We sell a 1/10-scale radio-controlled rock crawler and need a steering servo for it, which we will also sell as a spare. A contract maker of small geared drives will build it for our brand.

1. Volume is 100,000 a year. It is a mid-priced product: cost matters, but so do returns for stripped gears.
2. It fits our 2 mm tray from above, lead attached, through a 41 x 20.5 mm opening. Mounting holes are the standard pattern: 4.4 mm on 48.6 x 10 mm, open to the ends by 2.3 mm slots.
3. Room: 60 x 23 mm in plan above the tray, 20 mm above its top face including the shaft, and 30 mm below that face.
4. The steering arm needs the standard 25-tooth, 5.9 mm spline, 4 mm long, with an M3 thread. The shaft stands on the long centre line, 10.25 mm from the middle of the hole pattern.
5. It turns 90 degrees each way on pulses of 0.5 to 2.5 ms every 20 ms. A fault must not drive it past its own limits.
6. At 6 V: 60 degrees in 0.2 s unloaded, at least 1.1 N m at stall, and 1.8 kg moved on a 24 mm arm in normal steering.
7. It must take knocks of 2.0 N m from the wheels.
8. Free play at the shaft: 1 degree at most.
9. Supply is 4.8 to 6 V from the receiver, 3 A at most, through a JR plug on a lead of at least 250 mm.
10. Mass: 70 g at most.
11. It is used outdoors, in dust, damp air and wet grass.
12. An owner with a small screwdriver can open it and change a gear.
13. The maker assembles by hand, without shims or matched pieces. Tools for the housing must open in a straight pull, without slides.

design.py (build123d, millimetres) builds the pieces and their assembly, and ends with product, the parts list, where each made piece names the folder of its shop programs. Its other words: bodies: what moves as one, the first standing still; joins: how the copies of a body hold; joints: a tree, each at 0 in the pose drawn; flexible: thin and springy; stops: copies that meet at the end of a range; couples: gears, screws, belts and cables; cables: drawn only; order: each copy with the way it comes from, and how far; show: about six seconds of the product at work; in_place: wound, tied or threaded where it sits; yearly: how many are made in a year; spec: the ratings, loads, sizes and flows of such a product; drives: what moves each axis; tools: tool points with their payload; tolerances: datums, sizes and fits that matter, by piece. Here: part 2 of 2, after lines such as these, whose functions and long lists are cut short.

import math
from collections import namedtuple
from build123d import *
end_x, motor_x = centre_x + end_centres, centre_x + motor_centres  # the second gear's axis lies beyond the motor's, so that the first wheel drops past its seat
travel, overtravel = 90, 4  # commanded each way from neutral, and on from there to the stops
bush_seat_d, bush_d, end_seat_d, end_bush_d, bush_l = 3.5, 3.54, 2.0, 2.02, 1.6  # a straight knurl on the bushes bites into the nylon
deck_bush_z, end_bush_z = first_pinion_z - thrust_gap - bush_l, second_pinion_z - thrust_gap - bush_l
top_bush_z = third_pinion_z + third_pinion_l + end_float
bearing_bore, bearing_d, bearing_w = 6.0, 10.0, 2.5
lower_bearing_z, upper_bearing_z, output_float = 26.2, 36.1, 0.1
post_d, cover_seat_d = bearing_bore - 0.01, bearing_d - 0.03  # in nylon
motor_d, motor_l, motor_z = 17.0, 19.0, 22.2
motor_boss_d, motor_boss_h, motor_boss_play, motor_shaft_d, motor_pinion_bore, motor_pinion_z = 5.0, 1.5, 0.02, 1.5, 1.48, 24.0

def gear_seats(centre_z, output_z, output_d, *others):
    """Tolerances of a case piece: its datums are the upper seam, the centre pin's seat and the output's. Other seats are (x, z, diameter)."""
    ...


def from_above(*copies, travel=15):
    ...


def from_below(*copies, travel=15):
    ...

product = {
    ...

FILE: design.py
    "order": [
        {"put": ["Middle case-1"]},
        from_below("Potentiometer-1", "Potentiometer shaft-1", travel=32),
        from_below("Potentiometer screw-1", travel=25),
        {"group": "motor", "steps": [{"put": ["Motor can-1", "Motor rotor-1"]}, from_above("Motor pinion-1")]},
        from_below("@motor", travel=30),
        # the case is turned upright, and all of the gearbox drops in from above
        from_above("Motor screw-1", "Motor screw-2"),
        from_above("End bush-1"),
        {"group": "centre pin", "steps": [{"put": ["Deck bush-1"]}, from_above("Centre pin-1")]},
        from_above("@centre pin"),
        # the press closes the bores of the first and third gear by about 0.01; the reamer is passed through them again after it
        {"group": "first gear", "steps": [{"put": ["First wheel-1"]}, from_above("First pinion-1")]},
        from_above("@first gear", travel=18),
        {"group": "output gear", "steps": [{"put": ["Output gear-1"]}, from_above("Stop pin-1"), from_below("Potentiometer key-1"),
                                           from_below("Bearing inner ring-1", "Bearing outer ring-1")]},
        from_above("@output gear"),
        {"group": "second gear", "steps": [{"put": ["Second wheel-1"]}, from_above("Second pinion-1")]},
        from_above("@second gear"),
        {"group": "third gear", "steps": [{"put": ["Third pinion-1"]}, from_above("Third wheel-1")]},
        from_above("@third gear", travel=18),
        {"group": "top cover", "steps": [{"put": ["Top cover-1"]}, from_below("Pin bush-1", "Pin bush-2"), from_below("Bearing inner ring-2", "Bearing outer ring-2")]},
        from_above("@top cover", travel=20),
        # it is turned over onto the top cover, and closed
        from_below("Control board-1"),
        from_below("Grommet-1"),  # bonded on the lead, which is then soldered to the board with the five wires
        from_below("Bottom cover-1"),
        from_below("Case screw-1", "Case screw-2", "Case screw-3", "Case screw-4", travel=35),
        {"put": ["Plug housing-1", "Plug contact-1", "Plug contact-2", "Plug contact-3"], "from": [-1, 0, 0], "travel": 20},  # the lead is bought with its plug on
        {"put": ["Lead tie-1"], "in_place": "wound"},
    ],
    "show": [
        {"move": {"output": 45}, "seconds": 0.8}, {"move": {"output": -45}, "seconds": 1.2},
        {"move": {"output": travel}, "seconds": 1.4}, {"move": {"output": -travel}, "seconds": 1.8}, {"move": {"output": 0}, "seconds": 1},
    ],
    "tolerances": {
        "Middle case": gear_seats(deck_bush_z + bush_l / 2, lower_bearing_z + bearing_w / 2, post_d, (end_x, end_bush_z + bush_l / 2, end_seat_d),
                                  (motor_x, motor_z + motor_boss_h / 2, motor_boss_d + motor_boss_play)),
        "Top cover": gear_seats(top_bush_z + bush_l / 2, upper_bearing_z + bearing_w / 2, cover_seat_d, (end_x, top_bush_z + bush_l / 2, bush_seat_d)),
    },
    "spec": {
        "grams": 56,
        "volts": 6,
        "mates": [["Output gear-1", "M3"]],
        "loads": [{"joint": "output", "newton_metres": 2.0}],  # what the gears must bear from a knock on the wheels
    },
}
